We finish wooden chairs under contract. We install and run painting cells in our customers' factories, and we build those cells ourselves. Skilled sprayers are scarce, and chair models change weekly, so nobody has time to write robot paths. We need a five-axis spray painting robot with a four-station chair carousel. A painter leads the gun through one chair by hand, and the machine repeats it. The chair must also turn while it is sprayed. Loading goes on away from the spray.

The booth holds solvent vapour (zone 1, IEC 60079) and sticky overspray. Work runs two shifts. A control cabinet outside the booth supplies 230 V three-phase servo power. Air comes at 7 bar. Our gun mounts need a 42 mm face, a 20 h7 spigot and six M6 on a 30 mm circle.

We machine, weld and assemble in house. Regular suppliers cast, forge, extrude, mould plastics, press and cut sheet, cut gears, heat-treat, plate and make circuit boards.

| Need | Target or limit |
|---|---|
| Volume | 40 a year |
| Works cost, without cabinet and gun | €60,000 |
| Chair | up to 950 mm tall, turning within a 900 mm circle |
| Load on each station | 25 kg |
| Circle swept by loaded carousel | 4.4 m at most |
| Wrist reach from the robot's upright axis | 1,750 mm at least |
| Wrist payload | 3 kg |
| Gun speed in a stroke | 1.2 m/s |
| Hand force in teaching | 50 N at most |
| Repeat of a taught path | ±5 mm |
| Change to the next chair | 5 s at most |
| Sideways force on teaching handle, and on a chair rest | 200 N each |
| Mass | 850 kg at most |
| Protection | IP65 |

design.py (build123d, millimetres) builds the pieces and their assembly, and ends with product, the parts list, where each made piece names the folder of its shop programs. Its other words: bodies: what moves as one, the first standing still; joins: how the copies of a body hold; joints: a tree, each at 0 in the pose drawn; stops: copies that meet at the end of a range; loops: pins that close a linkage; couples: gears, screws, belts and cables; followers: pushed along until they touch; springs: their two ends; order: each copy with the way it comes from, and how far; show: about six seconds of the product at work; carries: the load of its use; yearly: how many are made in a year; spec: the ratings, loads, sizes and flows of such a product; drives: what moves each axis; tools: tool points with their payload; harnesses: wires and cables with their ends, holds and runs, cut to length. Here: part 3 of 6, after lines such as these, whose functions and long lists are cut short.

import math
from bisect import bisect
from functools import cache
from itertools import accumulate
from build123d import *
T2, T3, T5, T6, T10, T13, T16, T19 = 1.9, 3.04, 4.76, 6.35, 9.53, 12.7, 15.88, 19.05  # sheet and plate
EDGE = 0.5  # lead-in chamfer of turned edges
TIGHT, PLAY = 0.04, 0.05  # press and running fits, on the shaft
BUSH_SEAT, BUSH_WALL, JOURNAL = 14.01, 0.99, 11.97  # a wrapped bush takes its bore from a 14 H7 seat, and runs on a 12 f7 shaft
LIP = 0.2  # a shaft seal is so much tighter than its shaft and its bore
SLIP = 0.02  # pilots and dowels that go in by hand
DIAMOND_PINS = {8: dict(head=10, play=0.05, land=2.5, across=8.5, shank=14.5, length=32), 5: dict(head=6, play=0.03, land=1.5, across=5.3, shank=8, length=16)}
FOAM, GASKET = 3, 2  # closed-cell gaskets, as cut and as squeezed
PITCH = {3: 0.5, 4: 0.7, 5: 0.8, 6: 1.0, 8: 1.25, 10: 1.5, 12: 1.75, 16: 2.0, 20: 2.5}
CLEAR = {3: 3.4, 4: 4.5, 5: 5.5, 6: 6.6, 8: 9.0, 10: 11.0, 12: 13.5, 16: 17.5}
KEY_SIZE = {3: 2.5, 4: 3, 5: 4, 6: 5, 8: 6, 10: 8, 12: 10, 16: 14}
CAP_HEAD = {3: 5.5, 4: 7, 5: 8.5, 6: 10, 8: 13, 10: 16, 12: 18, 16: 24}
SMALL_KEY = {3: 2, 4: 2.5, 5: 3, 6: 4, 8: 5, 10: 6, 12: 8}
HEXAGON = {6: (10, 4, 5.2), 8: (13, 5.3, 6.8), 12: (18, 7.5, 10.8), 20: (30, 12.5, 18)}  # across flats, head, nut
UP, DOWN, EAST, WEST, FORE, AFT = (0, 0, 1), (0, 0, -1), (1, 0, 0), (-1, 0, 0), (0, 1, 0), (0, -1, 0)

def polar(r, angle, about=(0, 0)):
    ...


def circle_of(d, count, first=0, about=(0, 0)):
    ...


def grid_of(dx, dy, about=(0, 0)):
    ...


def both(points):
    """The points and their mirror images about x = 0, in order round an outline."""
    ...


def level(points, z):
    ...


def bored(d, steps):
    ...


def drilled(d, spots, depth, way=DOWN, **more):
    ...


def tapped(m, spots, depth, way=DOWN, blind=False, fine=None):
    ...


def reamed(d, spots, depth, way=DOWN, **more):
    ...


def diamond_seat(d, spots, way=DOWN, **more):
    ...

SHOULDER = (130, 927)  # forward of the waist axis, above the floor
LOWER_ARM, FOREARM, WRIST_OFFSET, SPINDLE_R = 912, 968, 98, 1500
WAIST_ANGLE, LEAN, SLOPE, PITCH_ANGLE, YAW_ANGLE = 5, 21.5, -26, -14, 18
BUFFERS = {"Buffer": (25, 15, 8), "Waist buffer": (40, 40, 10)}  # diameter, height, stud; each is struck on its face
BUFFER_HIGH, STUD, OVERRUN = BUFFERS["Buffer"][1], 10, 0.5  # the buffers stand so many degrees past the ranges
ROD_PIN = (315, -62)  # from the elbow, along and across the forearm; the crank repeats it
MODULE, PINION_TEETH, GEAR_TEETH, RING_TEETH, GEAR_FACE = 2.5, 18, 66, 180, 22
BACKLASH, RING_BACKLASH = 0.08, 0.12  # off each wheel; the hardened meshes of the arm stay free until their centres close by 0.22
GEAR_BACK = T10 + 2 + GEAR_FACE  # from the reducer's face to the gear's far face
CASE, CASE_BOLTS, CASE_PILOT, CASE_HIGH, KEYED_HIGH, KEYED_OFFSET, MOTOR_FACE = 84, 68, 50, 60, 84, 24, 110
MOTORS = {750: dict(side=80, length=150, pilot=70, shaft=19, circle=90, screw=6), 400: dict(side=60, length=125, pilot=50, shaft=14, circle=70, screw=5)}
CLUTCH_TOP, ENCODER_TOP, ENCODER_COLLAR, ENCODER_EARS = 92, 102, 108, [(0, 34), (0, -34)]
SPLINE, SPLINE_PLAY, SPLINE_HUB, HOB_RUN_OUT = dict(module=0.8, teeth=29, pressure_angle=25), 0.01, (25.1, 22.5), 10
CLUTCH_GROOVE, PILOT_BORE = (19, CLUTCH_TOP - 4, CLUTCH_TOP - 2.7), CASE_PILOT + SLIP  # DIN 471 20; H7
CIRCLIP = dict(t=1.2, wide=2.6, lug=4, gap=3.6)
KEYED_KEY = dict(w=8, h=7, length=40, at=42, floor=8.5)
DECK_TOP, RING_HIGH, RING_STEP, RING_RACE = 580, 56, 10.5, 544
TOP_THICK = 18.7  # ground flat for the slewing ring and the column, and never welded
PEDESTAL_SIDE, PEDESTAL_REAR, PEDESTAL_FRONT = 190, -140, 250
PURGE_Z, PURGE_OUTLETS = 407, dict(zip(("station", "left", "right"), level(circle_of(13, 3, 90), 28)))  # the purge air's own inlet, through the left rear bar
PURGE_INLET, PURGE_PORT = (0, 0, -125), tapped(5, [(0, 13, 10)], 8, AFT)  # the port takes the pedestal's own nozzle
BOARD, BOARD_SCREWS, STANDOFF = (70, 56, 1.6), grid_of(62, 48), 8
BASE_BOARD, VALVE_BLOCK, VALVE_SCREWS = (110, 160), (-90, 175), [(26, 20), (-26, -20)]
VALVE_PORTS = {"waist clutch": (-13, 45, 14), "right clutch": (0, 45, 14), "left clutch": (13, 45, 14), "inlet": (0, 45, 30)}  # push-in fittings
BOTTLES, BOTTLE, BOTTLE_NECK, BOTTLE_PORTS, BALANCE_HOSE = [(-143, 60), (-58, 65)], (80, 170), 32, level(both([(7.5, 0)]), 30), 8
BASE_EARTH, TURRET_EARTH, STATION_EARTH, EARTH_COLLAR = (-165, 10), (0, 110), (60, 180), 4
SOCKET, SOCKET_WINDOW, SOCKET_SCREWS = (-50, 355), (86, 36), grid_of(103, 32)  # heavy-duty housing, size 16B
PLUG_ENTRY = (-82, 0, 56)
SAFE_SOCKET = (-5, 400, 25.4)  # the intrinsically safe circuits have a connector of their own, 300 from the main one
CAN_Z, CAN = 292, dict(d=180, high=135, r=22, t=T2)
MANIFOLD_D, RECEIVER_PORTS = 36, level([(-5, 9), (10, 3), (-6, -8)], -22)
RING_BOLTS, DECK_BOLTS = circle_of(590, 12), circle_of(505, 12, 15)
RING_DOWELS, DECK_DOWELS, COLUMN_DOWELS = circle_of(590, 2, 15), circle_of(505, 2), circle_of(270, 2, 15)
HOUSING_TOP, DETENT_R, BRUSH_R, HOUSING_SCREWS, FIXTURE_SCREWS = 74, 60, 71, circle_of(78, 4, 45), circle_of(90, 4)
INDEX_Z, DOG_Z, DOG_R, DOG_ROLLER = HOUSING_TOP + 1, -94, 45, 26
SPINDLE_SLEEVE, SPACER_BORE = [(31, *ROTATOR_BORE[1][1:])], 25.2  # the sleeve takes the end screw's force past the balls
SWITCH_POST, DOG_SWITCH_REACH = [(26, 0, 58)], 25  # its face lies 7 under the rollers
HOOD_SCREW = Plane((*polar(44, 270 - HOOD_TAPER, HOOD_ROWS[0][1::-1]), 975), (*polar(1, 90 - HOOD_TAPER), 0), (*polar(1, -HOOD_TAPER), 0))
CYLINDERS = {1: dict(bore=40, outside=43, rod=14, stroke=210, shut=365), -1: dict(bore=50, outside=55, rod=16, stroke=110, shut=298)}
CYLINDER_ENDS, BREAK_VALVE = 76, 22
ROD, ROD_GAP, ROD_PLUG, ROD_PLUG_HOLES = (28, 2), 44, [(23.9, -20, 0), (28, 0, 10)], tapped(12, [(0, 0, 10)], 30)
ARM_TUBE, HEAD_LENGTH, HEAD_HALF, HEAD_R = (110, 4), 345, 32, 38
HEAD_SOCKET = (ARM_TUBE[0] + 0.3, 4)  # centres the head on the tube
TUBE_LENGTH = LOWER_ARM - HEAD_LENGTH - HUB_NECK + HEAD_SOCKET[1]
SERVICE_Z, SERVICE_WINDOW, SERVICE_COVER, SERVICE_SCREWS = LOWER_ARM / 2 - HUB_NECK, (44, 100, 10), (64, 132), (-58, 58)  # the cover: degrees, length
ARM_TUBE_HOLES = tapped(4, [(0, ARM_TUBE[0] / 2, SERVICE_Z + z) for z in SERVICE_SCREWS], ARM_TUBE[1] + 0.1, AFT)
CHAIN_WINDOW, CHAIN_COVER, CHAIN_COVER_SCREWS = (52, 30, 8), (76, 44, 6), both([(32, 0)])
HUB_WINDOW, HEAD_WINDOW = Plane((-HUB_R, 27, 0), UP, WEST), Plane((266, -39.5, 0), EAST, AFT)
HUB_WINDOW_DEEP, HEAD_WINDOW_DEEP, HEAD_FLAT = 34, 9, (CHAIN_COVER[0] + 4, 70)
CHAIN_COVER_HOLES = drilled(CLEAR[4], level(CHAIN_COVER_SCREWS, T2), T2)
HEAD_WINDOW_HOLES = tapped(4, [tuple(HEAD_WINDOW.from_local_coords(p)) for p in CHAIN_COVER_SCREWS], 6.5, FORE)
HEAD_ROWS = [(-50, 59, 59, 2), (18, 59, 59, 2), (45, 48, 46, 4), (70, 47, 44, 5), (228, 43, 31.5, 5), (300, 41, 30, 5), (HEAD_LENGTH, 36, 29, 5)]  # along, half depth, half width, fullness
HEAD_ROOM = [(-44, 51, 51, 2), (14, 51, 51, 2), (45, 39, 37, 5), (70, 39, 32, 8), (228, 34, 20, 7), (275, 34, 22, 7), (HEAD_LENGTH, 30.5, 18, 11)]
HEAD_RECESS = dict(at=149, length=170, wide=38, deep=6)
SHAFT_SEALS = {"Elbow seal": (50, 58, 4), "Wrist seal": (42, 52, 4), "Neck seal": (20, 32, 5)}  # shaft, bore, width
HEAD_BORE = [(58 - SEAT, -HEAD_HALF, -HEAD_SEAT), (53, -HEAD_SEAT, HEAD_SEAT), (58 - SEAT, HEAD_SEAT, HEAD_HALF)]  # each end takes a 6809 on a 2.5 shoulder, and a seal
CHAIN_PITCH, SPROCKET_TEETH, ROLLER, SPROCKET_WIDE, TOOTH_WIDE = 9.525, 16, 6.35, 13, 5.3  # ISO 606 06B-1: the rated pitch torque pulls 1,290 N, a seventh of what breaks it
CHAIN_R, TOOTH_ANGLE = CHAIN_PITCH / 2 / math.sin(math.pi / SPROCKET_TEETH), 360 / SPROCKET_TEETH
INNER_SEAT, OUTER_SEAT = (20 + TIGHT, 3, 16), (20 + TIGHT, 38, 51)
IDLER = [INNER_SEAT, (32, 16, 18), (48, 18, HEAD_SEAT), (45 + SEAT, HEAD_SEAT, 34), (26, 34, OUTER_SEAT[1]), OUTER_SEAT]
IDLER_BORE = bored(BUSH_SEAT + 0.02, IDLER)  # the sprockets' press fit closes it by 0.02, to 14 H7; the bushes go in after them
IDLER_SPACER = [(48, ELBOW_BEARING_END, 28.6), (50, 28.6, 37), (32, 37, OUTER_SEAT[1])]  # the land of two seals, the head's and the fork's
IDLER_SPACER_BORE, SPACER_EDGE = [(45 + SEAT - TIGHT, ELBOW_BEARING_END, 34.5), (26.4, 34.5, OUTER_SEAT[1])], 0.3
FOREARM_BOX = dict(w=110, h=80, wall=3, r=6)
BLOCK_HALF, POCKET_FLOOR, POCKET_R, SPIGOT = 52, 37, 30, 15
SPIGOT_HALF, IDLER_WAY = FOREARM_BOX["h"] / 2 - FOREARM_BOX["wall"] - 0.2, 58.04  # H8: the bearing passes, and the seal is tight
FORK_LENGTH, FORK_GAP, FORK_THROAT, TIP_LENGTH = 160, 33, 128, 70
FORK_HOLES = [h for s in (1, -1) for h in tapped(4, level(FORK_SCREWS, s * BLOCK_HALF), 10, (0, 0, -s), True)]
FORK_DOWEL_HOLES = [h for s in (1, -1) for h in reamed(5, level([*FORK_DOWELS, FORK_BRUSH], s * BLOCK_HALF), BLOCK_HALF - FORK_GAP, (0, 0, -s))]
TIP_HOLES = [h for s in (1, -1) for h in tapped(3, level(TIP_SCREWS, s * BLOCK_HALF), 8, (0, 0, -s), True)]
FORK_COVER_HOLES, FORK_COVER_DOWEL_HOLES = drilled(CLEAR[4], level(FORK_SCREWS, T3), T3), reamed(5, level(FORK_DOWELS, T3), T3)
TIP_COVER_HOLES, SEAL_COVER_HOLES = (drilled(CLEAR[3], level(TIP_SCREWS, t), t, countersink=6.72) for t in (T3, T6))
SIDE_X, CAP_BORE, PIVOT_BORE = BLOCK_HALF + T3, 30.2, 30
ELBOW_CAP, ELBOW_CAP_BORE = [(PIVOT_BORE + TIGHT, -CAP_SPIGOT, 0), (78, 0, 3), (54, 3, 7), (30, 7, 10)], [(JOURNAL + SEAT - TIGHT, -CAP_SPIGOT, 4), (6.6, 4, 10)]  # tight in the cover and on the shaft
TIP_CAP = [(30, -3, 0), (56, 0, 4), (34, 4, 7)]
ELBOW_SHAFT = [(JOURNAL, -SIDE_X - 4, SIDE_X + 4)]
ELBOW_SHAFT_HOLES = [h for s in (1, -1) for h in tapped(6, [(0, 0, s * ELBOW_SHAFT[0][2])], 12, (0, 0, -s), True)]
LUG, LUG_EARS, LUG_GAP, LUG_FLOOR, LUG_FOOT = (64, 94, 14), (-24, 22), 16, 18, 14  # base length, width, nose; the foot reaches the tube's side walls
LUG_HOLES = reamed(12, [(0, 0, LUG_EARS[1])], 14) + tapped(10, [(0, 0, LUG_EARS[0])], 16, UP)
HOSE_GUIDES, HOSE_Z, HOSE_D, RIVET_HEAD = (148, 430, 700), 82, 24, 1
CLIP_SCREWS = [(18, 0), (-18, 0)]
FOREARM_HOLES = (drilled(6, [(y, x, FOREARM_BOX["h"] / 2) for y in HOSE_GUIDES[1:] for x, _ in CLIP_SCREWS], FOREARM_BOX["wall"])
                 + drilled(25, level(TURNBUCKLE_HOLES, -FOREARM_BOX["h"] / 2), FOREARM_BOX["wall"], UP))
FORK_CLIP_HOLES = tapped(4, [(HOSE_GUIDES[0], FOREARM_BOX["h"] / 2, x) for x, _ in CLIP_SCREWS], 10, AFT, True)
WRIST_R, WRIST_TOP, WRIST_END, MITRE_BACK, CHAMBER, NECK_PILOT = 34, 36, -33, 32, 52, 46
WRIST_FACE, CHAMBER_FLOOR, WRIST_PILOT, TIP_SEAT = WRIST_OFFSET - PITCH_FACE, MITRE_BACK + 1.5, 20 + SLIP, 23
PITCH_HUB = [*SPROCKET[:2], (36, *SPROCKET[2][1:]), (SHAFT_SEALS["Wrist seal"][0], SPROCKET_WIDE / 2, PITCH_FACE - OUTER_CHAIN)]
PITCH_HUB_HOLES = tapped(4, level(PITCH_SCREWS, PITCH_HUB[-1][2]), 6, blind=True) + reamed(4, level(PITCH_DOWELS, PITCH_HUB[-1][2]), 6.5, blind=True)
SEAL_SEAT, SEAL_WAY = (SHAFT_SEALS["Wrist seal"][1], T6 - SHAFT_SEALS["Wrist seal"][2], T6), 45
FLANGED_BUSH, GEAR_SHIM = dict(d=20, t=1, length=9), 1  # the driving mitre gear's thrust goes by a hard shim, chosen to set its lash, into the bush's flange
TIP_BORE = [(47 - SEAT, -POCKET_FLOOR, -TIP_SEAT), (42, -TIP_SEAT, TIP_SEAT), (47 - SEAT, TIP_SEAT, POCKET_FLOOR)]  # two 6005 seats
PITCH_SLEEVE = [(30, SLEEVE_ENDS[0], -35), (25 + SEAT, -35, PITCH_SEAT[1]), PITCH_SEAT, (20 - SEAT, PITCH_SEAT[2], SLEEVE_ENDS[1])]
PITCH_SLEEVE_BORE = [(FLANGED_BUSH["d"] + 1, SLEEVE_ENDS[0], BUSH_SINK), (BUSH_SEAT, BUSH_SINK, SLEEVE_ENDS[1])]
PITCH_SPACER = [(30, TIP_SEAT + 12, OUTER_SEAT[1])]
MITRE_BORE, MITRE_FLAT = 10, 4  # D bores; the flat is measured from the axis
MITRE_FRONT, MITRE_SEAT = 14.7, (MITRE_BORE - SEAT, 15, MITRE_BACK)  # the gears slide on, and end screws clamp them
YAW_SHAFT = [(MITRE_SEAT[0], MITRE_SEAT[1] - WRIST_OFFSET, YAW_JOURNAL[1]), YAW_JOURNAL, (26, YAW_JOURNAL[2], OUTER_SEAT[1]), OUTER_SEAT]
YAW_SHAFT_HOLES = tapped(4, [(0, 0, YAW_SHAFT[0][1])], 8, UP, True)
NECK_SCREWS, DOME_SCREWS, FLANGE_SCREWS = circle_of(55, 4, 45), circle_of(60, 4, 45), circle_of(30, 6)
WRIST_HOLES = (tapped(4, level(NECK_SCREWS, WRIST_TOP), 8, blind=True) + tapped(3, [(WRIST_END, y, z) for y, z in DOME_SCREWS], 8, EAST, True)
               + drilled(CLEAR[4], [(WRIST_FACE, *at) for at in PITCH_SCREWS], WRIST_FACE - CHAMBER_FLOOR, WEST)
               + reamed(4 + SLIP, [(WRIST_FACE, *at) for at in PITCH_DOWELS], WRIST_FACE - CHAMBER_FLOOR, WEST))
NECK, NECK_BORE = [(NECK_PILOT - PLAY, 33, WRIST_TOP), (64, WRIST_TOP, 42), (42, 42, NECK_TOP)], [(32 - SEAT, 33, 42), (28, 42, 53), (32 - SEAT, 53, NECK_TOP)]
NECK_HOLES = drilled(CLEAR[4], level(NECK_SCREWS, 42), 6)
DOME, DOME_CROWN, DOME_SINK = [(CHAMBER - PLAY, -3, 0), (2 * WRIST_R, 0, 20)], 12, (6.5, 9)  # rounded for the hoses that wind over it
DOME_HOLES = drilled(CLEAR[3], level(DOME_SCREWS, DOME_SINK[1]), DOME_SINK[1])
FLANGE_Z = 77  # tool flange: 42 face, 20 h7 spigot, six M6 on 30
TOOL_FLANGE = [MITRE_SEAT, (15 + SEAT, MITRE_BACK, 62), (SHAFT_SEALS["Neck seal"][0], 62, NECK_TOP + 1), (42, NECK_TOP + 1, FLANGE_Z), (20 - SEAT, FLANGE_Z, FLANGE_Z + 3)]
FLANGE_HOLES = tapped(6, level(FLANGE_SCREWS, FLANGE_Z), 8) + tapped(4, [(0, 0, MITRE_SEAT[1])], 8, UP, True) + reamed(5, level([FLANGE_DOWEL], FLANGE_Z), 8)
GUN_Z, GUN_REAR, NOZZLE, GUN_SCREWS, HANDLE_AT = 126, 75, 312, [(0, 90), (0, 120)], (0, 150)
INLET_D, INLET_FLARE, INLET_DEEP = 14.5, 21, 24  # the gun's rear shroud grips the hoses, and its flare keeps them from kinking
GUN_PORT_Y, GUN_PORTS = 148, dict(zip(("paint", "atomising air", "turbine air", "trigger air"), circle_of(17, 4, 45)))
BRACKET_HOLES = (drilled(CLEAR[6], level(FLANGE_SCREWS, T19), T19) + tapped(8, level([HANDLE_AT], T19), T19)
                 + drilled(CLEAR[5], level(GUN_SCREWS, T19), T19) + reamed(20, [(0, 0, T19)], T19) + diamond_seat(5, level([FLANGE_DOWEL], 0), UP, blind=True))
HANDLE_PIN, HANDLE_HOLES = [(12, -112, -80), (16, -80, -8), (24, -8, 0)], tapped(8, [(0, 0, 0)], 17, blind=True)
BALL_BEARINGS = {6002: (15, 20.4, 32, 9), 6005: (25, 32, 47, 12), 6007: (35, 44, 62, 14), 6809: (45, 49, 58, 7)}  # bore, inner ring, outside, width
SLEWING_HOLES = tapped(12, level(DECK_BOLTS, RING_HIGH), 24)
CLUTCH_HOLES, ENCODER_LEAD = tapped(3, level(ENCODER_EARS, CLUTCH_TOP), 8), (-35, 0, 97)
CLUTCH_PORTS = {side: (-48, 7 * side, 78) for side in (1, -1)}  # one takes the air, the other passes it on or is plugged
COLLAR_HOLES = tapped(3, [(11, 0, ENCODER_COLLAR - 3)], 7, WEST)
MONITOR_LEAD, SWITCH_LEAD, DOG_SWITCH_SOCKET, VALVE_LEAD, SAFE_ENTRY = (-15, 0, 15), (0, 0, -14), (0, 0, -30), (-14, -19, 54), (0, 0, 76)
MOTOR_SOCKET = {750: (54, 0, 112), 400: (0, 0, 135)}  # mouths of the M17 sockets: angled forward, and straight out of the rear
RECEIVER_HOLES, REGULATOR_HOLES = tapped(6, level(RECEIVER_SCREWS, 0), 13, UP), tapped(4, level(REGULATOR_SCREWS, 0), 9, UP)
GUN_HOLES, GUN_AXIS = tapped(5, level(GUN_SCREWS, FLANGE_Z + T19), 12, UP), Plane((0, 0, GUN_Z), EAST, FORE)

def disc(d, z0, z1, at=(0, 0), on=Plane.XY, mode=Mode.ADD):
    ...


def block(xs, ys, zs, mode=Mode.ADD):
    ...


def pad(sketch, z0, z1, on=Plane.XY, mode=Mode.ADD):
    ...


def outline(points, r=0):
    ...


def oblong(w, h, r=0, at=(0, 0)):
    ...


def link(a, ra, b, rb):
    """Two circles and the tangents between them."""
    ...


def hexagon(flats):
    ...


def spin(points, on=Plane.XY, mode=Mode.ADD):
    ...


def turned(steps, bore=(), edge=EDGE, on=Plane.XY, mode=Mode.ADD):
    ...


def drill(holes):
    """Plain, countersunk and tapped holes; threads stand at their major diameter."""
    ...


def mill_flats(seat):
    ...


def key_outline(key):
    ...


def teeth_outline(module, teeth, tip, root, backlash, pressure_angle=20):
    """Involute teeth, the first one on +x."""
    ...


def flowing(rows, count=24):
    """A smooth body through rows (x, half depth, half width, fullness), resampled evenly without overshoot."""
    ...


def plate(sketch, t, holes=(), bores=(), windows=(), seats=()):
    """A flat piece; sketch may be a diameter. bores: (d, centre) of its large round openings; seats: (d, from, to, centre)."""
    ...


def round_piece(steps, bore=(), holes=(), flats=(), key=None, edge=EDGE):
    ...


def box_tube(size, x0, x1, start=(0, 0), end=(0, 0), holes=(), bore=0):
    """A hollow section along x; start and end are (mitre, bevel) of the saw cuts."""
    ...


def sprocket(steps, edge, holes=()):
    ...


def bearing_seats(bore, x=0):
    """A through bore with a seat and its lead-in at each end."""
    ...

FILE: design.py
def make_arm_tube():
    d, wall = ARM_TUBE
    with BuildPart() as part:
        disc(d, 0, TUBE_LENGTH)
        disc(d - 2 * wall, 0, TUBE_LENGTH, mode=Mode.SUBTRACT)
        pad(oblong(*SERVICE_WINDOW, (0, SERVICE_Z)), -d, 0, Plane.XZ, Mode.SUBTRACT)
        drill(ARM_TUBE_HOLES)
    return part.part


def make_service_cover():
    """Rolled to the arm's tube, whose axis is z."""
    r, (angle, length) = ARM_TUBE[0] / 2, SERVICE_COVER
    with BuildPart() as part:
        revolve(Plane.XZ.rotated((0, 0, 90 - angle / 2)) * oblong(T2, length, at=(r + T2 / 2, 0)), Axis.Z, angle)
        drill(drilled(CLEAR[4], [(0, r + T2, z) for z in SERVICE_SCREWS], 2 * T2, AFT))
    return part.part


def make_chain_cover():
    return plate(oblong(*CHAIN_COVER), T2, CHAIN_COVER_HOLES)


def barrel(r, half, at):
    """A boss drafted from its middle."""
    spin([(0, -half), (r - half * 0.03, -half), (r, 0), (r - half * 0.03, half), (0, half)], Plane((at, 0, 0), (-1, 0, 0), UP))


@cache
def head_body(stock=0):
    """The elbow head's outside: round collar, running past its end face, squarish shank with a sunk panel each side, and the barrel."""
    (x0, _, z0, _), (x1, _, z1, _) = HEAD_ROWS[3:5]
    at, length, wide, deep = HEAD_RECESS.values()
    with BuildPart() as part:
        add(flowing(HEAD_ROWS, 27))
        barrel(HEAD_R + 1, HEAD_HALF + stock, HEAD_LENGTH)
        for s in (1, -1):
            face = Plane((at, 0, s * (z0 + z1) / 2), (x1 - x0, 0, s * (z1 - z0)), (z0 - z1, 0, s * (x1 - x0)))
            recess = loft([face.offset(-deep) * oblong(length - 8, wide - 8, 9), face.offset(deep) * oblong(length + 8, wide + 8, 17)], mode=Mode.PRIVATE)
            add(recess.fillet(4, recess.faces().sort_by(Axis(face.origin, face.z_dir))[0].edges()), mode=Mode.SUBTRACT)
    return part.part


@cache
def head_room():
    with BuildPart() as part:
        add(flowing(HEAD_ROOM))
        barrel(32, 18.5, HEAD_LENGTH)
    return part.part


def make_elbow_head():
    with BuildPart() as part:
        add(head_body())
        add(head_room(), mode=Mode.SUBTRACT)
        split(bisect_by=Plane.YZ)
        disc(HEAD_SOCKET[0], 0, HEAD_SOCKET[1], on=Plane.YZ, mode=Mode.SUBTRACT)
        bearing_seats(HEAD_BORE, HEAD_LENGTH)
        pad(oblong(*HEAD_FLAT), 0, HEAD_WINDOW_DEEP, HEAD_WINDOW, Mode.SUBTRACT)
        pad(oblong(*CHAIN_WINDOW), -HEAD_WINDOW_DEEP, 0, HEAD_WINDOW, Mode.SUBTRACT)
        drill(HEAD_WINDOW_HOLES)
    return part.part


def make_idler_sleeve():
    return round_piece(IDLER, IDLER_BORE, flats=[INNER_SEAT, OUTER_SEAT])


def make_idler_spacer():
    return round_piece(IDLER_SPACER, IDLER_SPACER_BORE, edge=SPACER_EDGE)


def make_elbow_shaft():
    return round_piece(ELBOW_SHAFT, holes=ELBOW_SHAFT_HOLES)


def nose_outline(r, length):
    with BuildSketch() as sketch:
        Circle(r)
        Rectangle(length, 2 * r, align=(Align.MIN, Align.CENTER))
    return sketch.sketch


def chain_block(length):
    """An end of the forearm: a spigot for the tube, and a chain pocket in each side."""
    r = FOREARM_BOX["h"] / 2
    pad(nose_outline(r, length), -BLOCK_HALF, BLOCK_HALF)
    block((length, length + SPIGOT), (-SPIGOT_HALF, SPIGOT_HALF), (-POCKET_FLOOR, POCKET_FLOOR))
    pad(nose_outline(POCKET_R, length), POCKET_FLOOR, BLOCK_HALF, mode=Mode.SUBTRACT)
    pad(nose_outline(POCKET_R, length), -BLOCK_HALF, -POCKET_FLOOR, mode=Mode.SUBTRACT)


def fork_throat():
    return oblong(2 * FORK_THROAT, 2 * FORK_GAP, 10)


def make_elbow_fork():
    with BuildPart() as part:
        chain_block(FORK_LENGTH)
        pad(fork_throat(), -50, 50, Plane.XZ, Mode.SUBTRACT)
        disc(IDLER_WAY, -BLOCK_HALF, BLOCK_HALF, mode=Mode.SUBTRACT)
        drill(FORK_HOLES + FORK_CLIP_HOLES + FORK_DOWEL_HOLES)
    return part.part


def make_wrist_block():
    with BuildPart() as part:
        chain_block(TIP_LENGTH)
        bearing_seats(TIP_BORE)
        drill(TIP_HOLES)
    return part.part


def make_forearm_tube():
    return box_tube(FOREARM_BOX, FORK_LENGTH, FOREARM - TIP_LENGTH, holes=FOREARM_HOLES)


def make_fork_cover():
    return plate(nose_outline(FOREARM_BOX["h"] / 2, FORK_LENGTH - 0.5), T3, FORK_COVER_HOLES + FORK_COVER_DOWEL_HOLES, [(PIVOT_BORE, (0, 0))])


def make_tip_cover():
    return plate(nose_outline(FOREARM_BOX["h"] / 2, TIP_LENGTH - 0.5), T3, TIP_COVER_HOLES, [(CAP_BORE, (0, 0))])


def make_seal_cover():
    return plate(nose_outline(FOREARM_BOX["h"] / 2, TIP_LENGTH - 0.5), T6, SEAL_COVER_HOLES, [(SEAL_WAY, (0, 0))], seats=[SEAL_SEAT])


def make_elbow_cap():
    return round_piece(ELBOW_CAP, ELBOW_CAP_BORE)


def make_tip_cap():
    return round_piece(TIP_CAP)


def lug_outline():
    length, _, r = LUG
    with BuildSketch() as sketch:
        add(outline(both([(r - 2, -r), (length / 2, LUG_FLOOR), (length / 2, -ROD_PIN[1] - FOREARM_BOX["h"] / 2)])))
        fillet(sketch.vertices().group_by(Axis.Y)[0], 12)
    return sketch.sketch


def make_rod_lug():
    length, wide, r = LUG
    with BuildPart() as part:
        pad(lug_outline(), -wide / 2, wide / 2)
        block((-length, length), (-2 * r, LUG_FLOOR), (-LUG_GAP / 2, LUG_GAP / 2), Mode.SUBTRACT)
        for zs in ((-wide, LUG_EARS[0]), (LUG_EARS[1], wide)):
            block((-length, length), (-2 * r, LUG_FOOT), zs, Mode.SUBTRACT)
        drill(LUG_HOLES)
    return part.part


def make_push_rod():
    return plate(ROD[0], LOWER_ARM - 2 * ROD_GAP, bores=[(ROD[0] - 2 * ROD[1], (0, 0))])


def make_rod_plug():
    return round_piece(ROD_PLUG, holes=ROD_PLUG_HOLES)


# ================================================================ wrist
def make_pitch_sleeve():
    return round_piece(PITCH_SLEEVE, PITCH_SLEEVE_BORE, flats=PITCH_SLEEVE[-2:])


def make_pitch_hub():
    return sprocket(PITCH_HUB, EDGE, PITCH_HUB_HOLES)


def make_pitch_spacer():
    return round_piece(PITCH_SPACER, bored(SPACER_BORE, PITCH_SPACER), edge=0)


def mitre_flat(z0, z1):
    block((-10, 10), (MITRE_FLAT, 10), (z0, z1), Mode.SUBTRACT)


def make_yaw_shaft():
    with BuildPart() as part:
        turned(YAW_SHAFT)
        mill_flats(OUTER_SEAT)
        mitre_flat(*YAW_SHAFT[0][1:])
        drill(YAW_SHAFT_HOLES)
    return part.part


def make_wrist_housing():
    with BuildPart() as part:
        disc(2 * WRIST_R, WRIST_END, WRIST_FACE, on=Plane.YZ)
        block((WRIST_END, WRIST_FACE), (-WRIST_R, WRIST_R), (0, WRIST_TOP))
        disc(CHAMBER, WRIST_END, CHAMBER_FLOOR, on=Plane.YZ, mode=Mode.SUBTRACT)
        disc(WRIST_PILOT, CHAMBER_FLOOR, WRIST_FACE, on=Plane.YZ, mode=Mode.SUBTRACT)
        disc(NECK_PILOT, 0, WRIST_TOP, mode=Mode.SUBTRACT)
        drill(WRIST_HOLES)
    return part.part


def dome_notches():
    with BuildSketch() as sketch:
        for x, y in DOME_SCREWS:
            SlotCenterPoint((1.2 * x, 1.2 * y), (x, y), DOME_SINK[0])
    return sketch.sketch


def make_wrist_dome():
    with BuildPart() as part:
        turned(DOME, edge=0)
        fillet(part.edges().sort_by(Axis.Z)[-1], DOME_CROWN)
        pad(dome_notches(), DOME_SINK[1], DOME[-1][2], mode=Mode.SUBTRACT)
        drill(DOME_HOLES)
    return part.part


def make_wrist_neck():
    return round_piece(NECK, NECK_BORE, NECK_HOLES)


def make_tool_flange():
    with BuildPart() as part:
        turned(TOOL_FLANGE)
        mitre_flat(*TOOL_FLANGE[0][1:])
        drill(FLANGE_HOLES)
    return part.part


def make_gun_bracket():
    return plate(link((0, 0), 27, HANDLE_AT, 16), T19, BRACKET_HOLES)


def make_handle_pin():
    """It takes the teaching grip, whose trigger, record and enabling buttons have their own cable and belong to the cabinet

    The pin screws out by hand where a program turns the yaw axis past the forearm."""
    return round_piece(HANDLE_PIN, holes=HANDLE_HOLES)


# ================================================================ boards
def make_pedestal_board():
    return plate(oblong(*BOARD[:2]), BOARD[2], bores=[(3.2, at) for at in BOARD_SCREWS])


def make_turret_board():
    return make_pedestal_board()


# ================================================================ bought parts
def screw(kind, m, length):
    with BuildPart() as part:
        tip = [(0, -length), (m / 2 - 0.6 * PITCH[m], -length), (m / 2, 0.6 * PITCH[m] - length)]
        if kind == "ISO4762":
            spin([*tip, (m / 2, 0), (CAP_HEAD[m] / 2, 0), (CAP_HEAD[m] / 2, m), (0, m)])
            pad(hexagon(KEY_SIZE[m]), 0.45 * m, m, mode=Mode.SUBTRACT)
        elif kind == "ISO7380":
            spin([*tip, (m / 2, 0), (0.95 * m, 0), (0.95 * m, 0.1 * m), (0.8 * m, 0.3 * m), (0.42 * m, 0.55 * m), (0, 0.55 * m)])
            pad(hexagon(SMALL_KEY[m]), 0.15 * m, m, mode=Mode.SUBTRACT)
        elif kind == "ISO10642":
            spin([*tip, (m / 2, -0.62 * m), (1.12 * m, 0), (0, 0)])
            pad(hexagon(SMALL_KEY[m]), -0.45 * m, 0, mode=Mode.SUBTRACT)
        else:
            spin([*tip, (m / 2, 0), (0, 0)])
            if kind == "ISO4017":
                pad(hexagon(HEXAGON[m][0]), 0, HEXAGON[m][1])
            if kind == "ISO4026":
                pad(hexagon(m / 2), -2, 0, mode=Mode.SUBTRACT)
    return part.part


def nut(m):
    return plate(hexagon(HEXAGON[m][0]), HEXAGON[m][2], bores=[(m, (0, 0))])


def ring(bore, outside, wide):
    return plate(outside, wide, bores=[(bore, (0, 0))])


def ball_bearing(size, inner):
    bore, race, outside, wide = BALL_BEARINGS[size]
    return ring(bore, race, wide) if inner else round_piece([(outside, 0, wide)], [(outside - 5, 0, 0.3), (race + 0.1, 0.3, wide - 0.3), (outside - 5, wide - 0.3, wide)], edge=0)


def raceway(d, z, half, mode=Mode.ADD):
    """The ring that the rolling elements sweep: it goes with the inner ring and runs in the outer."""
    spin([(d / 2 - half, z), (d / 2, z - half), (d / 2 + half, z), (d / 2, z + half)], mode=mode)


def roller_inner(size):
    wide = size["wide"]
    with BuildPart() as part:
        turned([(size["race"] - 0.1, 0, wide)], [(size["bore"], 0, wide)], edge=0)
        raceway(size["race"] - 0.1, wide / 2, wide / 4)
        drill(tapped(size["screw"], level(size["inner"], wide), wide))
    return part.part


def roller_outer(size):
    wide, m = size["wide"], size["screw"]
    with BuildPart() as part:
        turned([(size["outside"], 0, wide)], [(size["race"], 0, wide)], edge=0)
        raceway(size["race"], wide / 2, wide / 4, Mode.SUBTRACT)
        drill(drilled(CLEAR[m], level(size["outer"], wide), wide) + drilled(CAP_HEAD[m] + 1, level(size["outer"], wide), size["sink"]))
    return part.part


def make_slewing_outer():
    with BuildPart() as part:
        turned([(616, 0, RING_HIGH - RING_STEP)], [(RING_RACE + 0.1, 0, RING_HIGH - RING_STEP)], edge=0)
        raceway(RING_RACE + 0.1, RING_HIGH / 2, RING_STEP, Mode.SUBTRACT)
        drill(drilled(CLEAR[12], level(RING_BOLTS, RING_HIGH), RING_HIGH) + reamed(8 + SLIP, level(RING_DOWELS[:1], 0), 18, UP) + diamond_seat(8, level(RING_DOWELS[1:], 0), UP))
    return part.part


def make_slewing_inner():
    pitch = MODULE * RING_TEETH / 2
    with BuildPart() as part:
        disc(RING_RACE, RING_STEP, RING_HIGH)
        raceway(RING_RACE, RING_HIGH / 2, RING_STEP)
        drill(SLEWING_HOLES + reamed(8 + SLIP, level(DECK_DOWELS[:1], RING_HIGH), 18) + diamond_seat(8, level(DECK_DOWELS[1:], RING_HIGH)))
        pad(teeth_outline(MODULE, RING_TEETH, pitch + 1.25 * MODULE, pitch - 0.85 * MODULE, -RING_BACKLASH), RING_STEP, RING_HIGH, mode=Mode.SUBTRACT)
    return part.part


def make_shoulder_screw(length):
    with BuildPart() as part:
        turned([(10, -length - 16, -length), (12 - 0.03, -length, 0), (18, 0, 9)], edge=0)
        pad(hexagon(6), 4, 9, mode=Mode.SUBTRACT)
    return part.part


def make_diamond_pin(d):
    """Its head is relieved along x."""
    head, play, land, across, shank, length = DIAMOND_PINS[d].values()
    with BuildPart() as part:
        pad(outline(both([(land / 2, -head / 2), (across / 2, 0), (land / 2, head / 2)])), shank, length)
        turned([(head - play, 0, length)], mode=Mode.INTERSECT)
        disc(d + SLIP, 0, shank)
    return part.part


def shaft_seal(name):
    """Its lip stands toward z = 0, and its back toward the weather."""
    shaft, bore, wide = SHAFT_SEALS[name]
    return round_piece([(bore + LIP, 0, wide)], [(shaft + 1, 0, 1), (shaft - LIP, 1, wide - 1), (shaft + 1, wide - 1, wide)], edge=0)


def make_bush():
    """As fitted."""
    seat = IDLER_BORE[0][0]
    return ring(seat - 2 * BUSH_WALL, seat, 12)


def make_flanged_bush():
    """As fitted; the flange lies on z = 0."""
    d, t, length = FLANGED_BUSH.values()
    steps = [(BUSH_SEAT, t - length, 0), (d, 0, t)]
    return round_piece(steps, bored(BUSH_SEAT - 2 * BUSH_WALL, steps), edge=0)


def make_circlip():
    r, (t, wide, lug, gap) = CLUTCH_GROOVE[0] / 2, CIRCLIP.values()
    with BuildPart() as part:
        disc(2 * r + 1.6 * wide, 0, t, (0, 0.2 * wide))
        pad(oblong(gap + 2 * lug, r, 2, (0, 0.5 - r / 2 - lug)), 0, t)
        disc(2 * r, 0, t, mode=Mode.SUBTRACT)
        block((-gap / 2, gap / 2), (-2 * r, 0), (0, t), Mode.SUBTRACT)
        drill(drilled(2, level(both([((gap + lug) / 2, -r - 1.3)]), t), t))
    return part.part


def make_key(key):
    with BuildPart() as part:
        pad(key_outline(key), key["floor"], key["floor"] + key["h"], Plane.YZ)
    return part.part


def keyway(key, z0, z1):
    block((0, key["floor"] + key["h"] + 0.3), (-key["w"] / 2, key["w"] / 2), (z0, z1), Mode.SUBTRACT)


def input_plane(keyed):
    """The reducer's motor flange: z points out, along the motor."""
    return Plane((MOTOR_FACE, -KEYED_OFFSET * keyed, (KEYED_HIGH if keyed else CASE_HIGH) / 2), FORE, EAST)


def flange_holes(watts, keyed):
    size = MOTORS[watts]
    return tapped(size["screw"], [tuple(input_plane(keyed).from_local_coords(p)) for p in circle_of(size["circle"], 4, 45)], 12, WEST)


def make_reducer_case(watts, keyed):
    size, on, high = MOTORS[watts], input_plane(keyed), KEYED_HIGH if keyed else CASE_HIGH
    with BuildPart() as part:
        pad(oblong(CASE, CASE, 7), 0, high)
        disc(CASE_PILOT, -4, 0)
        disc(44 if keyed else 56, -135 if keyed else -70, -12, on=on)
        pad(oblong(size["side"] - 1, size["side"] - 1, 5), -12, 0, on)
        disc(40.1, -4, high, mode=Mode.SUBTRACT)
        turned([(12.1 if keyed else 30.1, -100.5 if keyed else -92, -50), (30.2, -50, -5.9), (26.2, -5.9, -3.5), (size["pilot"], -3.5, 0)], edge=0, on=on, mode=Mode.SUBTRACT)
        drill(flange_holes(watts, keyed) + drilled(CLEAR[6], level(grid_of(CASE_BOLTS, CASE_BOLTS), high), high))
    return part.part


def make_reducer_input(watts, keyed):
    with BuildPart() as part:
        turned([(12 if keyed else 29, -100 if keyed else -89.6, -49.9), (30, -49.9, -6), (26, -6, -4)], edge=0)
        disc(MOTORS[watts]["shaft"], -36, 0, mode=Mode.SUBTRACT)
        block((0, MOTORS[watts]["shaft"] / 2 + 2.3), (-2.5, 2.5), (-36, 0), Mode.SUBTRACT)
    return part.part


def make_reducer_output(keyed):
    """Hollow: keyed in the hypoid boxes; bushed, with two dogs for the clutch, in the planetary ones."""
    with BuildPart() as part:
        disc(40, 0, KEYED_HIGH if keyed else CASE_HIGH)
        if keyed:
            keyway(KEYED_KEY, 0, KEYED_HIGH)
        else:
            clutch_dogs(Mode.ADD)
        disc(25, 0, KEYED_HIGH, mode=Mode.SUBTRACT)
    return part.part


def clutch_dogs(mode):
    for ys in ((13.5, 19), (-19, -13.5)):
        block((-5, 5), ys, (CASE_HIGH, CASE_HIGH + 5), mode)


def make_clutch_housing():
    with BuildPart() as part:
        pad(oblong(CASE, CASE, 7), CASE_HIGH, CASE_HIGH + 6)
        disc(78, CASE_HIGH, CLUTCH_TOP)
        for x, *at in CLUTCH_PORTS.values():
            disc(10, x, -30, at, Plane.YZ)
        turned([(56.1, CASE_HIGH, CLUTCH_TOP - 3.9), (32, CLUTCH_TOP - 3.9, CLUTCH_TOP)], edge=0, mode=Mode.SUBTRACT)
        drill(CLUTCH_HOLES + drilled(CLEAR[6], level(grid_of(CASE_BOLTS, CASE_BOLTS), CASE_HIGH + 6), 6))
    return part.part


def make_clutch_hub():
    with BuildPart() as part:
        disc(56, CASE_HIGH, CLUTCH_TOP - 4)
        pad(teeth_outline(tip=SPLINE_HUB[0] / 2, root=SPLINE_HUB[1] / 2, backlash=0, **SPLINE), CASE_HIGH, CLUTCH_TOP, mode=Mode.SUBTRACT)
        clutch_dogs(Mode.SUBTRACT)
    return part.part


def make_encoder_housing():
    with BuildPart() as part:
        disc(58, CLUTCH_TOP, ENCODER_TOP)
        pad(link(ENCODER_EARS[0], 4.5, ENCODER_EARS[1], 4.5), CLUTCH_TOP, CLUTCH_TOP + 2)
        disc(9, ENCODER_LEAD[0], -20, ENCODER_LEAD[1:], Plane.YZ)
        disc(22.1, CLUTCH_TOP, ENCODER_TOP, mode=Mode.SUBTRACT)
        drill(drilled(CLEAR[3], level(ENCODER_EARS, CLUTCH_TOP + 2), 2))
    return part.part


def make_encoder_rotor():
    sleeve = [(22, CLUTCH_TOP + 0.5, ENCODER_COLLAR)]
    return round_piece(sleeve, bored(10, sleeve), COLLAR_HOLES, edge=0)


def make_motor_stator(watts):
    side, length, pilot, shaft, circle, m = MOTORS[watts].values()
    with BuildPart() as part:
        pad(oblong(side, side, 5), 0, length)
        for at in circle_of(circle + 14, 4, 45):
            disc(26, 8, length, at, mode=Mode.SUBTRACT)
        disc(pilot, -3, 0)
        x, _, z = MOTOR_SOCKET[watts]
        if x:
            block((side / 2, x + 11), (-11, 11), (z + 10, z + 32))
            disc(17, z, z + 10, (x, 0))
        else:
            disc(17, length, z)
        turned([(shaft + 0.1, -3, 14), (side / 2 + 1, 14, length - 44)], edge=0, mode=Mode.SUBTRACT)
        drill(drilled(CLEAR[m], level(circle_of(circle, 4, 45), 8), 8))
    return part.part


def make_motor_rotor(watts):
    size = MOTORS[watts]
    with BuildPart() as part:
        turned([(size["shaft"], -35, 14.1), (size["side"] / 2, 14.1, size["length"] - 44.1)], edge=0)
        block((0, size["shaft"] / 2 + 2), (-2.5, 2.5), (-32, -8))
    return part.part


def make_chain(centres, phase):
    def along(s):
        """So many pitches on from where the unbroken run meets a sprocket."""
        wrap = SPROCKET_TEETH / 2
        return (-s * CHAIN_PITCH, CHAIN_R) if s < 0 else polar(CHAIN_R, 90 + s * TOOTH_ANGLE) if s < wrap else ((s - wrap) * CHAIN_PITCH, -CHAIN_R)

    run, first, rollers = centres / CHAIN_PITCH, phase / TOOTH_ANGLE % 1, []
    inside, outside, high = 2.86, 6, 4.1
    for k in range(-round(run), round(run)):
        near, far = along(k + first), along(k - (run + first) % 1)
        rollers += [near] * (near[0] < centres / 2) + [(centres - far[0], far[1])] * (far[0] < centres / 2)
    with BuildPart() as part:
        with BuildSketch(mode=Mode.PRIVATE) as plates:
            add(link((0, 0), CHAIN_R + high, (centres, 0), CHAIN_R + high))
            add(link((0, 0), CHAIN_R - high, (centres, 0), CHAIN_R - high), mode=Mode.SUBTRACT)
        pad(plates.sketch, inside, outside)
        pad(plates.sketch, -outside, -inside)
        add([Solid.make_cylinder(ROLLER / 2, 2 * inside, Plane((x, y, -inside))) for x, y in rollers if y > 0 or abs(x - centres / 2) > 29], clean=False)
        add(Solid.make_box(50, 11, 13, Plane((centres / 2 - 25, -CHAIN_R - 5.5, -6.5))), clean=False)
    return part.part


def make_mitre_gear():
    """Module 2, 20 teeth; the cone's apex is the origin."""
    module, teeth, face = 2, 20, 9
    cone = module * teeth / 2 * math.sqrt(2)
    flank = [(-2.4, 1.5), (-1.0, 1.62), (0, 1.42), (1.0, 1.05), (1.9, 0.58)]  # height over the pitch cone, half thickness
    small = 1 - face / cone
    with BuildPart() as part:
        root = ((cone - 2.2) / math.sqrt(2), (cone + 2.2) / math.sqrt(2))
        spin([(0, MITRE_FRONT), (root[0] * small, MITRE_FRONT), root, (root[0] - 3, root[1] + 3), (12, root[1] + 3), (12, MITRE_BACK), (0, MITRE_BACK)])
        heel = [Vector((cone + h) / math.sqrt(2), s * t, (cone - h) / math.sqrt(2)) for s in (1, -1) for h, t in flank[::s]]
        tooth = Solid.make_loft([Wire.make_polygon([p * f for p in heel]) for f in (0.995, small + 0.005)], True)
        add([tooth.rotate(Axis.Z, 360 * (k + 0.25) / teeth) for k in range(teeth)])
        with BuildSketch():
            Circle(MITRE_BORE / 2)
            with Locations((0, MITRE_FLAT + 5)):
                Rectangle(20, 10, mode=Mode.SUBTRACT)
        extrude(amount=MITRE_BACK, mode=Mode.SUBTRACT)
    return part.part


def cylinder_port(side):
    """The tapped air port of the rod side."""
    size, way = CYLINDERS[side], AFT if side > 0 else EAST
    out = size["outside"] / 2 + 3
    return tapped(14, [(out * way[0], out * way[1], size["stroke"] + CYLINDER_ENDS - 12)], 9, [-v for v in way], fine=1.5)


def make_cylinder_barrel(side):
    """The rear eye is the origin and its pin runs along x."""
    bore, d, rod, stroke, _ = CYLINDERS[side].values()
    nose, (port,) = stroke + CYLINDER_ENDS, cylinder_port(side)
    with BuildPart() as part:
        turned([(d, 16, 40), (d - 1, 40, nose / 2), (d + 1, nose / 2, nose / 2 + 12), (d - 1, nose / 2 + 12, nose - 24), (d, nose - 24, nose), (2 * rod, nose, nose + 18)], edge=0)
        pad(link((0, 0), 13, (0, 12), 13), -7.9, 7.9, Plane.YZ)
        disc(12, -8, 8, on=Plane.YZ, mode=Mode.SUBTRACT)
        disc(20, 0, 9, on=Plane(port["at"], z_dir=port["along"]))
        turned([(bore, 30, nose - 26), (rod + PLAY, nose - 26, nose + 18)], edge=0, mode=Mode.SUBTRACT)
        drill([port])
    return part.part


def make_hose_break_valve():
    with BuildPart() as part:
        turned([(14, -8, 0), (15, 0, BREAK_VALVE)], edge=0)
        pad(hexagon(17), 0, 12)
    return part.part


def make_cylinder_rod(side):
    """The clevis pin is the origin."""
    bore, _, rod, _, shut = CYLINDERS[side].values()
    piston = 30 - shut
    with BuildPart() as part:
        turned([(bore - PLAY, piston, piston + 20), (rod, piston + 20, -48), (20, -48, -36)], edge=0)
        pad(oblong(24, 50, 6, (0, -11)), -12, 12, Plane.YZ)
        block((-6.6, 6.6), (-13, 13), (-28, 15), Mode.SUBTRACT)
        disc(12 + PLAY, -12, 12, on=Plane.YZ, mode=Mode.SUBTRACT)
    return part.part


def make_rod_end_body():
    with BuildPart() as part:
        disc(32, -6, 6, on=Plane.YZ)
        turned([(12, -54, -19), (10.5, -19, -13)], edge=0)
        Sphere(11.15, rotation=(0, 90, 0), mode=Mode.SUBTRACT)
    return part.part


def make_rod_end_ball():
    with BuildPart() as part:
        Sphere(11.1, rotation=(0, 90, 0))
        block((-8, 8), (-12, 12), (-12, 12), Mode.INTERSECT)
        disc(12, -8, 8, on=Plane.YZ, mode=Mode.SUBTRACT)
    return part.part


def make_levelling_foot():
    with BuildPart() as part:
        spin([(0, 0), (40, 0), (40, 6), (16, 20), (10, 20), (10, 208), (0, 208)])
        pad(hexagon(13), 208, 224)
        pad(link((0, 0), 39, (54, 0), 15), 0, 4)
        disc(13, 0, 4, (54, 0), mode=Mode.SUBTRACT)  # for an M12 floor anchor
    return part.part


def make_buffer(kind):
    d, high, m = BUFFERS[kind]
    return round_piece([(m, -STUD, 0), (d, 0, high)], edge=0)


def make_plunger_body():
    with BuildPart() as part:
        disc(16, -24, 0)
        disc(10.05, -10.2, 0, mode=Mode.SUBTRACT)
        block((-8, 8), (-1.25, 1.25), (-24, -21), Mode.SUBTRACT)
    return part.part


def make_plunger_ball():
    with BuildPart() as part:
        with Locations((0, 0, -1.5)):
            Sphere(5)
    return part.part


def brush(tip, seat=24):
    return round_piece([(14, -seat - 8, -seat), (10, -seat, -2), (6, -2, tip)], edge=0)


def make_gear_brush():
    return brush(0, GEAR_BACK - GEAR_FACE)


def make_earth_brush():
    return brush(INDEX_Z - HOUSING_TOP)


def make_ring_brush():
    return brush(TOP_THICK + RING_STEP - 24)


def make_elbow_brush():
    return round_piece([(4, HEAD_HALF, FORK_GAP + 1), (5, FORK_GAP + 1, BLOCK_HALF)], edge=0)


def make_earth_stud():
    """The ring terminal lies between its collar and its nut."""
    with BuildPart() as part:
        disc(6, -9, 13)
        for z0, z1 in ((0, EARTH_COLLAR), (EARTH_COLLAR + 1, EARTH_COLLAR + 6)):
            pad(hexagon(HEXAGON[6][0]), z0, z1)
    return part.part

def make_rivet_nut():
    """Before its neck is folded"""
    return round_piece([(5.9, -10, 0), (9, 0, RIVET_HEAD)], [(4, -10, -5.5), (4.7, -5.5, RIVET_HEAD)], edge=0)


def make_cam_follower():
    with BuildPart() as part:
        turned([(DOG_ROLLER, -26, -2), (16, -2, 0), (10, 0, 12)], edge=0)
        pad(hexagon(5), -26, -22, mode=Mode.SUBTRACT)
    return part.part


def make_standoff():
    with BuildPart() as part:
        pad(hexagon(5.5), 0, STANDOFF)
        disc(3, -6, 0)
        disc(3, 2, STANDOFF, mode=Mode.SUBTRACT)
    return part.part


def make_main_socket():
    """Bulkhead housing; z points out of the pedestal."""
    with BuildPart() as part:
        pad(oblong(115, 44, 4), 0, 4)
        pad(oblong(93, 43, 5), 4, 28)
        pad(oblong(84, 34, 3), -14, 0)
        for ys in ((21, 27), (-27, -21)):
            block((-12, 12), ys, (8, 17))
        for ys in ((24.6, 27), (-27, -24.6)):
            block((-12, 12), ys, (17, 40))  # cheeks of the locking lever
        drill(drilled(CLEAR[4], level(SOCKET_SCREWS, 4), 4))
    return part.part


def make_main_plug():
    with BuildPart() as part:
        pad(oblong(99, 49, 7), 18, 88)
        fillet(part.edges().group_by(Axis.Z)[-1], 6)
        pad(oblong(93, 43, 5), 18, 28, mode=Mode.SUBTRACT)
        disc(46, PLUG_ENTRY[0], -30, PLUG_ENTRY[1:], Plane.YZ)
    return part.part


def make_safe_socket():
    with BuildPart() as part:
        turned([(25, -14, 0), (23, 0, 22)], edge=0)
        pad(hexagon(30), 0, 5)
    return part.part


def make_safe_plug():
    with BuildPart() as part:
        turned([(28, 10, 34), (25, 34, 62), (19, 62, SAFE_ENTRY[2])])
        disc(23, 10, 22, mode=Mode.SUBTRACT)
    return part.part


def make_gland(m, bore):
    with BuildPart() as part:
        turned([(m, -12, 0), (m + 2, 0, 26)], edge=0)
        pad(hexagon(m + 5), 0, 6)
        disc(bore, -12, 26, mode=Mode.SUBTRACT)
    return part.part


def make_gland_nut(m):
    return plate(hexagon(m + 6), 5, bores=[(m, (0, 0))])


def transit(hole, length, bundle):
    """A split rubber insert that is drawn tight on each cable and hose."""
    return round_piece([(hole + 0.4, -length, 0), (hole + 6, 0, 3)], [(bundle, -length, 3)], edge=0)


def make_purge_monitor():
    """Its body stands inside the housing, and its thread vents through the wall."""
    with BuildPart() as part:
        turned([(16, -16, 0), (26, 0, 22)], edge=0)
        pad(hexagon(27), 0, 6)
        disc(8, MONITOR_LEAD[0], 0, MONITOR_LEAD[1:], Plane.YZ)
        disc(10, -16, -15, mode=Mode.SUBTRACT)
    return part.part


def make_forearm_plug():
    grip = FOREARM_BOX["wall"]
    return round_piece([(28, -grip - 2.2, -grip), (25, -grip, 0), (31, 0, 2)], edge=0)


def make_air_receiver():
    with BuildPart() as part:
        disc(CAN["d"], 0, CAN["high"] - 15)
        fillet(part.edges().group_by(Axis.Z)[-1], 45)
        pad(hexagon(27), CAN["high"] - 15, CAN["high"])
        disc(MANIFOLD_D, -14, 0)
        for x, y, z in RECEIVER_PORTS:
            disc(14, z, -14, (x, y))
        drill(RECEIVER_HOLES)
    return part.part


def make_regulator():
    with BuildPart() as part:
        pad(oblong(42, 42, 4), 0, 60)
        turned([(14, 60, 72), (44, 72, 95)], edge=0)
        disc(38, 93, 95, mode=Mode.SUBTRACT)
        disc(28, -48, -21, (0, 32), Plane.XZ)
        for x in (-9, 9):
            disc(14, -12, 0, (x, 0))
        drill(REGULATOR_HOLES)
    return part.part


def make_air_bottle():
    d, high = BOTTLE
    with BuildPart() as part:
        disc(d, -high, 0)
        fillet(part.edges().filter_by(GeomType.CIRCLE), 15)
        disc(BOTTLE_NECK, 0, 22)
        for x, y, z in BOTTLE_PORTS:
            disc(14, 22, z, (x, y))
    return part.part


def make_valve_block():
    with BuildPart() as part:
        pad(oblong(64, 74, 3), 0, 6)
        pad(oblong(40, 74, 3), 6, 40)
        pad(oblong(28, 30, 3, (0, VALVE_LEAD[1])), 40, 66)
        for name, (x, y, z) in VALVE_PORTS.items():
            disc(14 if name == "inlet" else 11, -y, 0, (x, z), Plane.XZ)
        drill(drilled(CLEAR[5], level(VALVE_SCREWS, 6), 6))
    return part.part


def make_purge_manifold():
    """Its hexagon stands inside the pedestal, and its stem reaches out through the rear panel."""
    with BuildPart() as part:
        turned([(14, PURGE_INLET[2], -100), (12, -100, -20), (16, -20, 0)], edge=0)
        pad(hexagon(26), 0, 20)
        for x, y, z in PURGE_OUTLETS.values():
            disc(10.5, 20, z, (x, y))
        drill(PURGE_PORT)
    return part.part


def make_purge_nozzle():
    with BuildPart() as part:
        turned([(5, -6, 0), (10, 0, 20)], edge=0)
        pad(hexagon(10), 0, 5)
    return part.part


def proximity_switch(reach):
    with BuildPart() as part:
        disc(12, SWITCH_LEAD[2], reach)
        pad(hexagon(17), -4, 0)
    return part.part


def make_dog_switch():
    """Its lock nut stands on z = 0."""
    with BuildPart() as part:
        disc(18, DOG_SWITCH_SOCKET[2], DOG_SWITCH_REACH)
        pad(hexagon(24), 0, 4)
    return part.part


def make_hose_guide():
    with BuildPart() as part:
        pad(oblong(48, 14, 3), 0, 4)
        eye = (0, HOSE_Z - FOREARM_BOX["h"] / 2)
        pad(link((0, 7), 6, eye, HOSE_D / 2 + 3), -7, 7, Plane.XZ)
        disc(HOSE_D, -7, 7, eye, Plane.XZ, Mode.SUBTRACT)
        fillet(part.edges(Select.LAST).filter_by(GeomType.CIRCLE), 2.5)  # the hoses slide over these mouths
        drill(drilled(CLEAR[4], level(CLIP_SCREWS, 4), 4))
    return part.part


def make_spray_gun():
    with BuildPart() as part:
        side = outline([(0, GUN_REAR + INLET_DEEP), (INLET_D / 2, GUN_REAR + INLET_DEEP), (INLET_D / 2, GUN_REAR), (29, GUN_REAR),
                        (27, GUN_REAR + 15), (27, 165), (18, 190), (14, NOZZLE - 24), (0, NOZZLE - 24)]).face()
        side = side.fillet_2d(INLET_FLARE, side.vertices().sort_by_distance((0, GUN_REAR, 0))[:1])
        revolve(Pos(0, 0, GUN_Z) * side, Axis(GUN_AXIS.origin, FORE))
        block((-13, 13), (83, 130), (FLANGE_Z + T19, GUN_Z - 15))
        turned([(INLET_D, GUN_REAR + INLET_DEEP, GUN_REAR + INLET_DEEP + 8), (30, GUN_REAR + INLET_DEEP + 8, GUN_PORT_Y + 8)], edge=0, on=GUN_AXIS, mode=Mode.SUBTRACT)
        for at in GUN_PORTS.values():
            disc(9, GUN_PORT_Y, GUN_PORT_Y + 8, at, GUN_AXIS)
        disc(5, GUN_PORT_Y, GUN_PORT_Y + 8, on=GUN_AXIS)  # earth terminal, bonded to the generator and the mounting screws
        drill(GUN_HOLES)
    return part.part


def make_air_cap():
    with BuildPart() as part:
        spin([(0, NOZZLE - 24), (18, NOZZLE - 24), (18, NOZZLE - 8), (9, NOZZLE - 3), (2, NOZZLE), (0, NOZZLE)], GUN_AXIS)
        for z in (GUN_Z - 15, GUN_Z + 9):
            block((-4, 4), (NOZZLE - 10, NOZZLE + 5), (z, z + 6))
    return part.part


def make_pedal():
    with BuildPart() as part:
        block((-65, 65), (-120, 120), (0, 108))
        fillet(part.edges().filter_by(Axis.Y).group_by(Axis.Z)[-1], 28)
        offset(amount=-5, openings=part.faces().sort_by(Axis.Y)[0])
        pad(outline([(-90, 5), (115, 5), (115, 55), (40, 55), (-90, 28)]), -42, 42, Plane.YZ)
    return part.part


def make_chair():
    """The workpiece: a beech frame that faces -x."""
    front, rear, half, seat, top = -200, 250, 194, 418, 940
    with BuildPart() as part:
        for y in (-half, half):
            pad(outline([(front - 14, 0), (front + 14, 0), (front + 22, seat), (front - 20, seat)]), y - 16, y + 16, Plane.XZ)
            pad(outline([(rear - 15, 0), (rear + 15, 0), (rear + 32, seat), (rear + 62, 680), (rear + 112, top), (rear + 90, top), (rear + 32, 680), (rear - 14, seat)]), y - 16, y + 16, Plane.XZ)
            block((front, rear), (y - 11, y + 11), (seat - 58, seat))
        for x in (front, rear + 8):
            block((x - 11, x + 11), (-half, half), (seat - 58, seat))
        pad(outline([(rear + 80, top - 55), (rear + 100, top - 55), (rear + 110, top), (rear + 92, top)]), -half, half, Plane.XZ)
    return part.part


# ================================================================ where each copy goes, in the order of assembly
PLACES, BODIES, SCREWS = {}, {"frame": []}, {}
JOINS, JOINTS, COUPLES, LOOPS, FOLLOWERS, SPRINGS, ORDER = [], [], [], [], [], [], []

WORLD = Location()
FLIP = Rot(180, 0, 0)
TURRET = Rot(0, 0, WAIST_ANGLE)
AXLE = TURRET * Pos(0, *SHOULDER)
LOWER = AXLE * Rot(LEAN, 0, 0)  # z runs up the arm
CRANK = AXLE * Rot(SLOPE, 0, 0)
ELBOW = LOWER * Pos(0, 0, LOWER_ARM) * Rot(SLOPE - LEAN, 0, 0)  # y runs along the forearm
TIP = ELBOW * Pos(0, FOREARM, 0)
WRIST = TIP * Rot(PITCH_ANGLE - SLOPE, 0, 0) * Pos(-WRIST_OFFSET, 0, 0)
GUN = WRIST * Rot(0, 0, YAW_ANGLE)
PANEL = Location(Plane.XZ.offset(GASKET - PEDESTAL_REAR))
MAIN_SOCKET = Location(Plane((-PEDESTAL_SIDE, *SOCKET), FORE, WEST))
SAFE_FACE = Location(Plane((SAFE_SOCKET[0], PEDESTAL_FRONT, SAFE_SOCKET[1]), EAST, FORE))
STAND = Pos(0, SPINDLE_R, 0)


def across(x=0, side=1):
    """A frame whose z runs along the arm's joint axes, outward on that side, and whose x points forward."""
    return Location(Plane((side * x, 0, 0), FORE, (side, 0, 0)))


def upright(side, x, t):
    """For a plate, drawn in side view, that lies from x to x + t out on that side."""
    return across(x if side > 0 else -x - t)


def crosswise(side, y, t):
    """For a plate of the turret, drawn as seen from behind, that lies from y to y + t on that side."""
    return TURRET * Location(Plane((0, y + t * (side > 0), 0), (side, 0, 0), (0, -side, 0)))


def hood_screw(side):
    return TURRET * Location(Plane(*((side * v.X, v.Y, v.Z) for v in (HOOD_SCREW.origin, HOOD_SCREW.x_dir, HOOD_SCREW.z_dir))))


def spot(frame, *p):
    return [round(v, 3) for v in (frame * Pos(*(p or (0, 0, 0)))).position]


def aim(frame, way=UP):
    return [round(v, 6) for v in (frame * Pos(*way)).position - frame.position]


def put(piece, place, body="frame"):
    PLACES.setdefault(piece, []).append(place)
    name = f"{piece}-{len(PLACES[piece])}"
    BODIES.setdefault(body, []).append(name)
    return name


def place_of(name):
    piece, _, number = name.rpartition("-")
    return PLACES[piece][int(number) - 1]


def step(steps, names, way, travel):
    steps.append({"put": names, "from": way, "travel": travel})
    return names
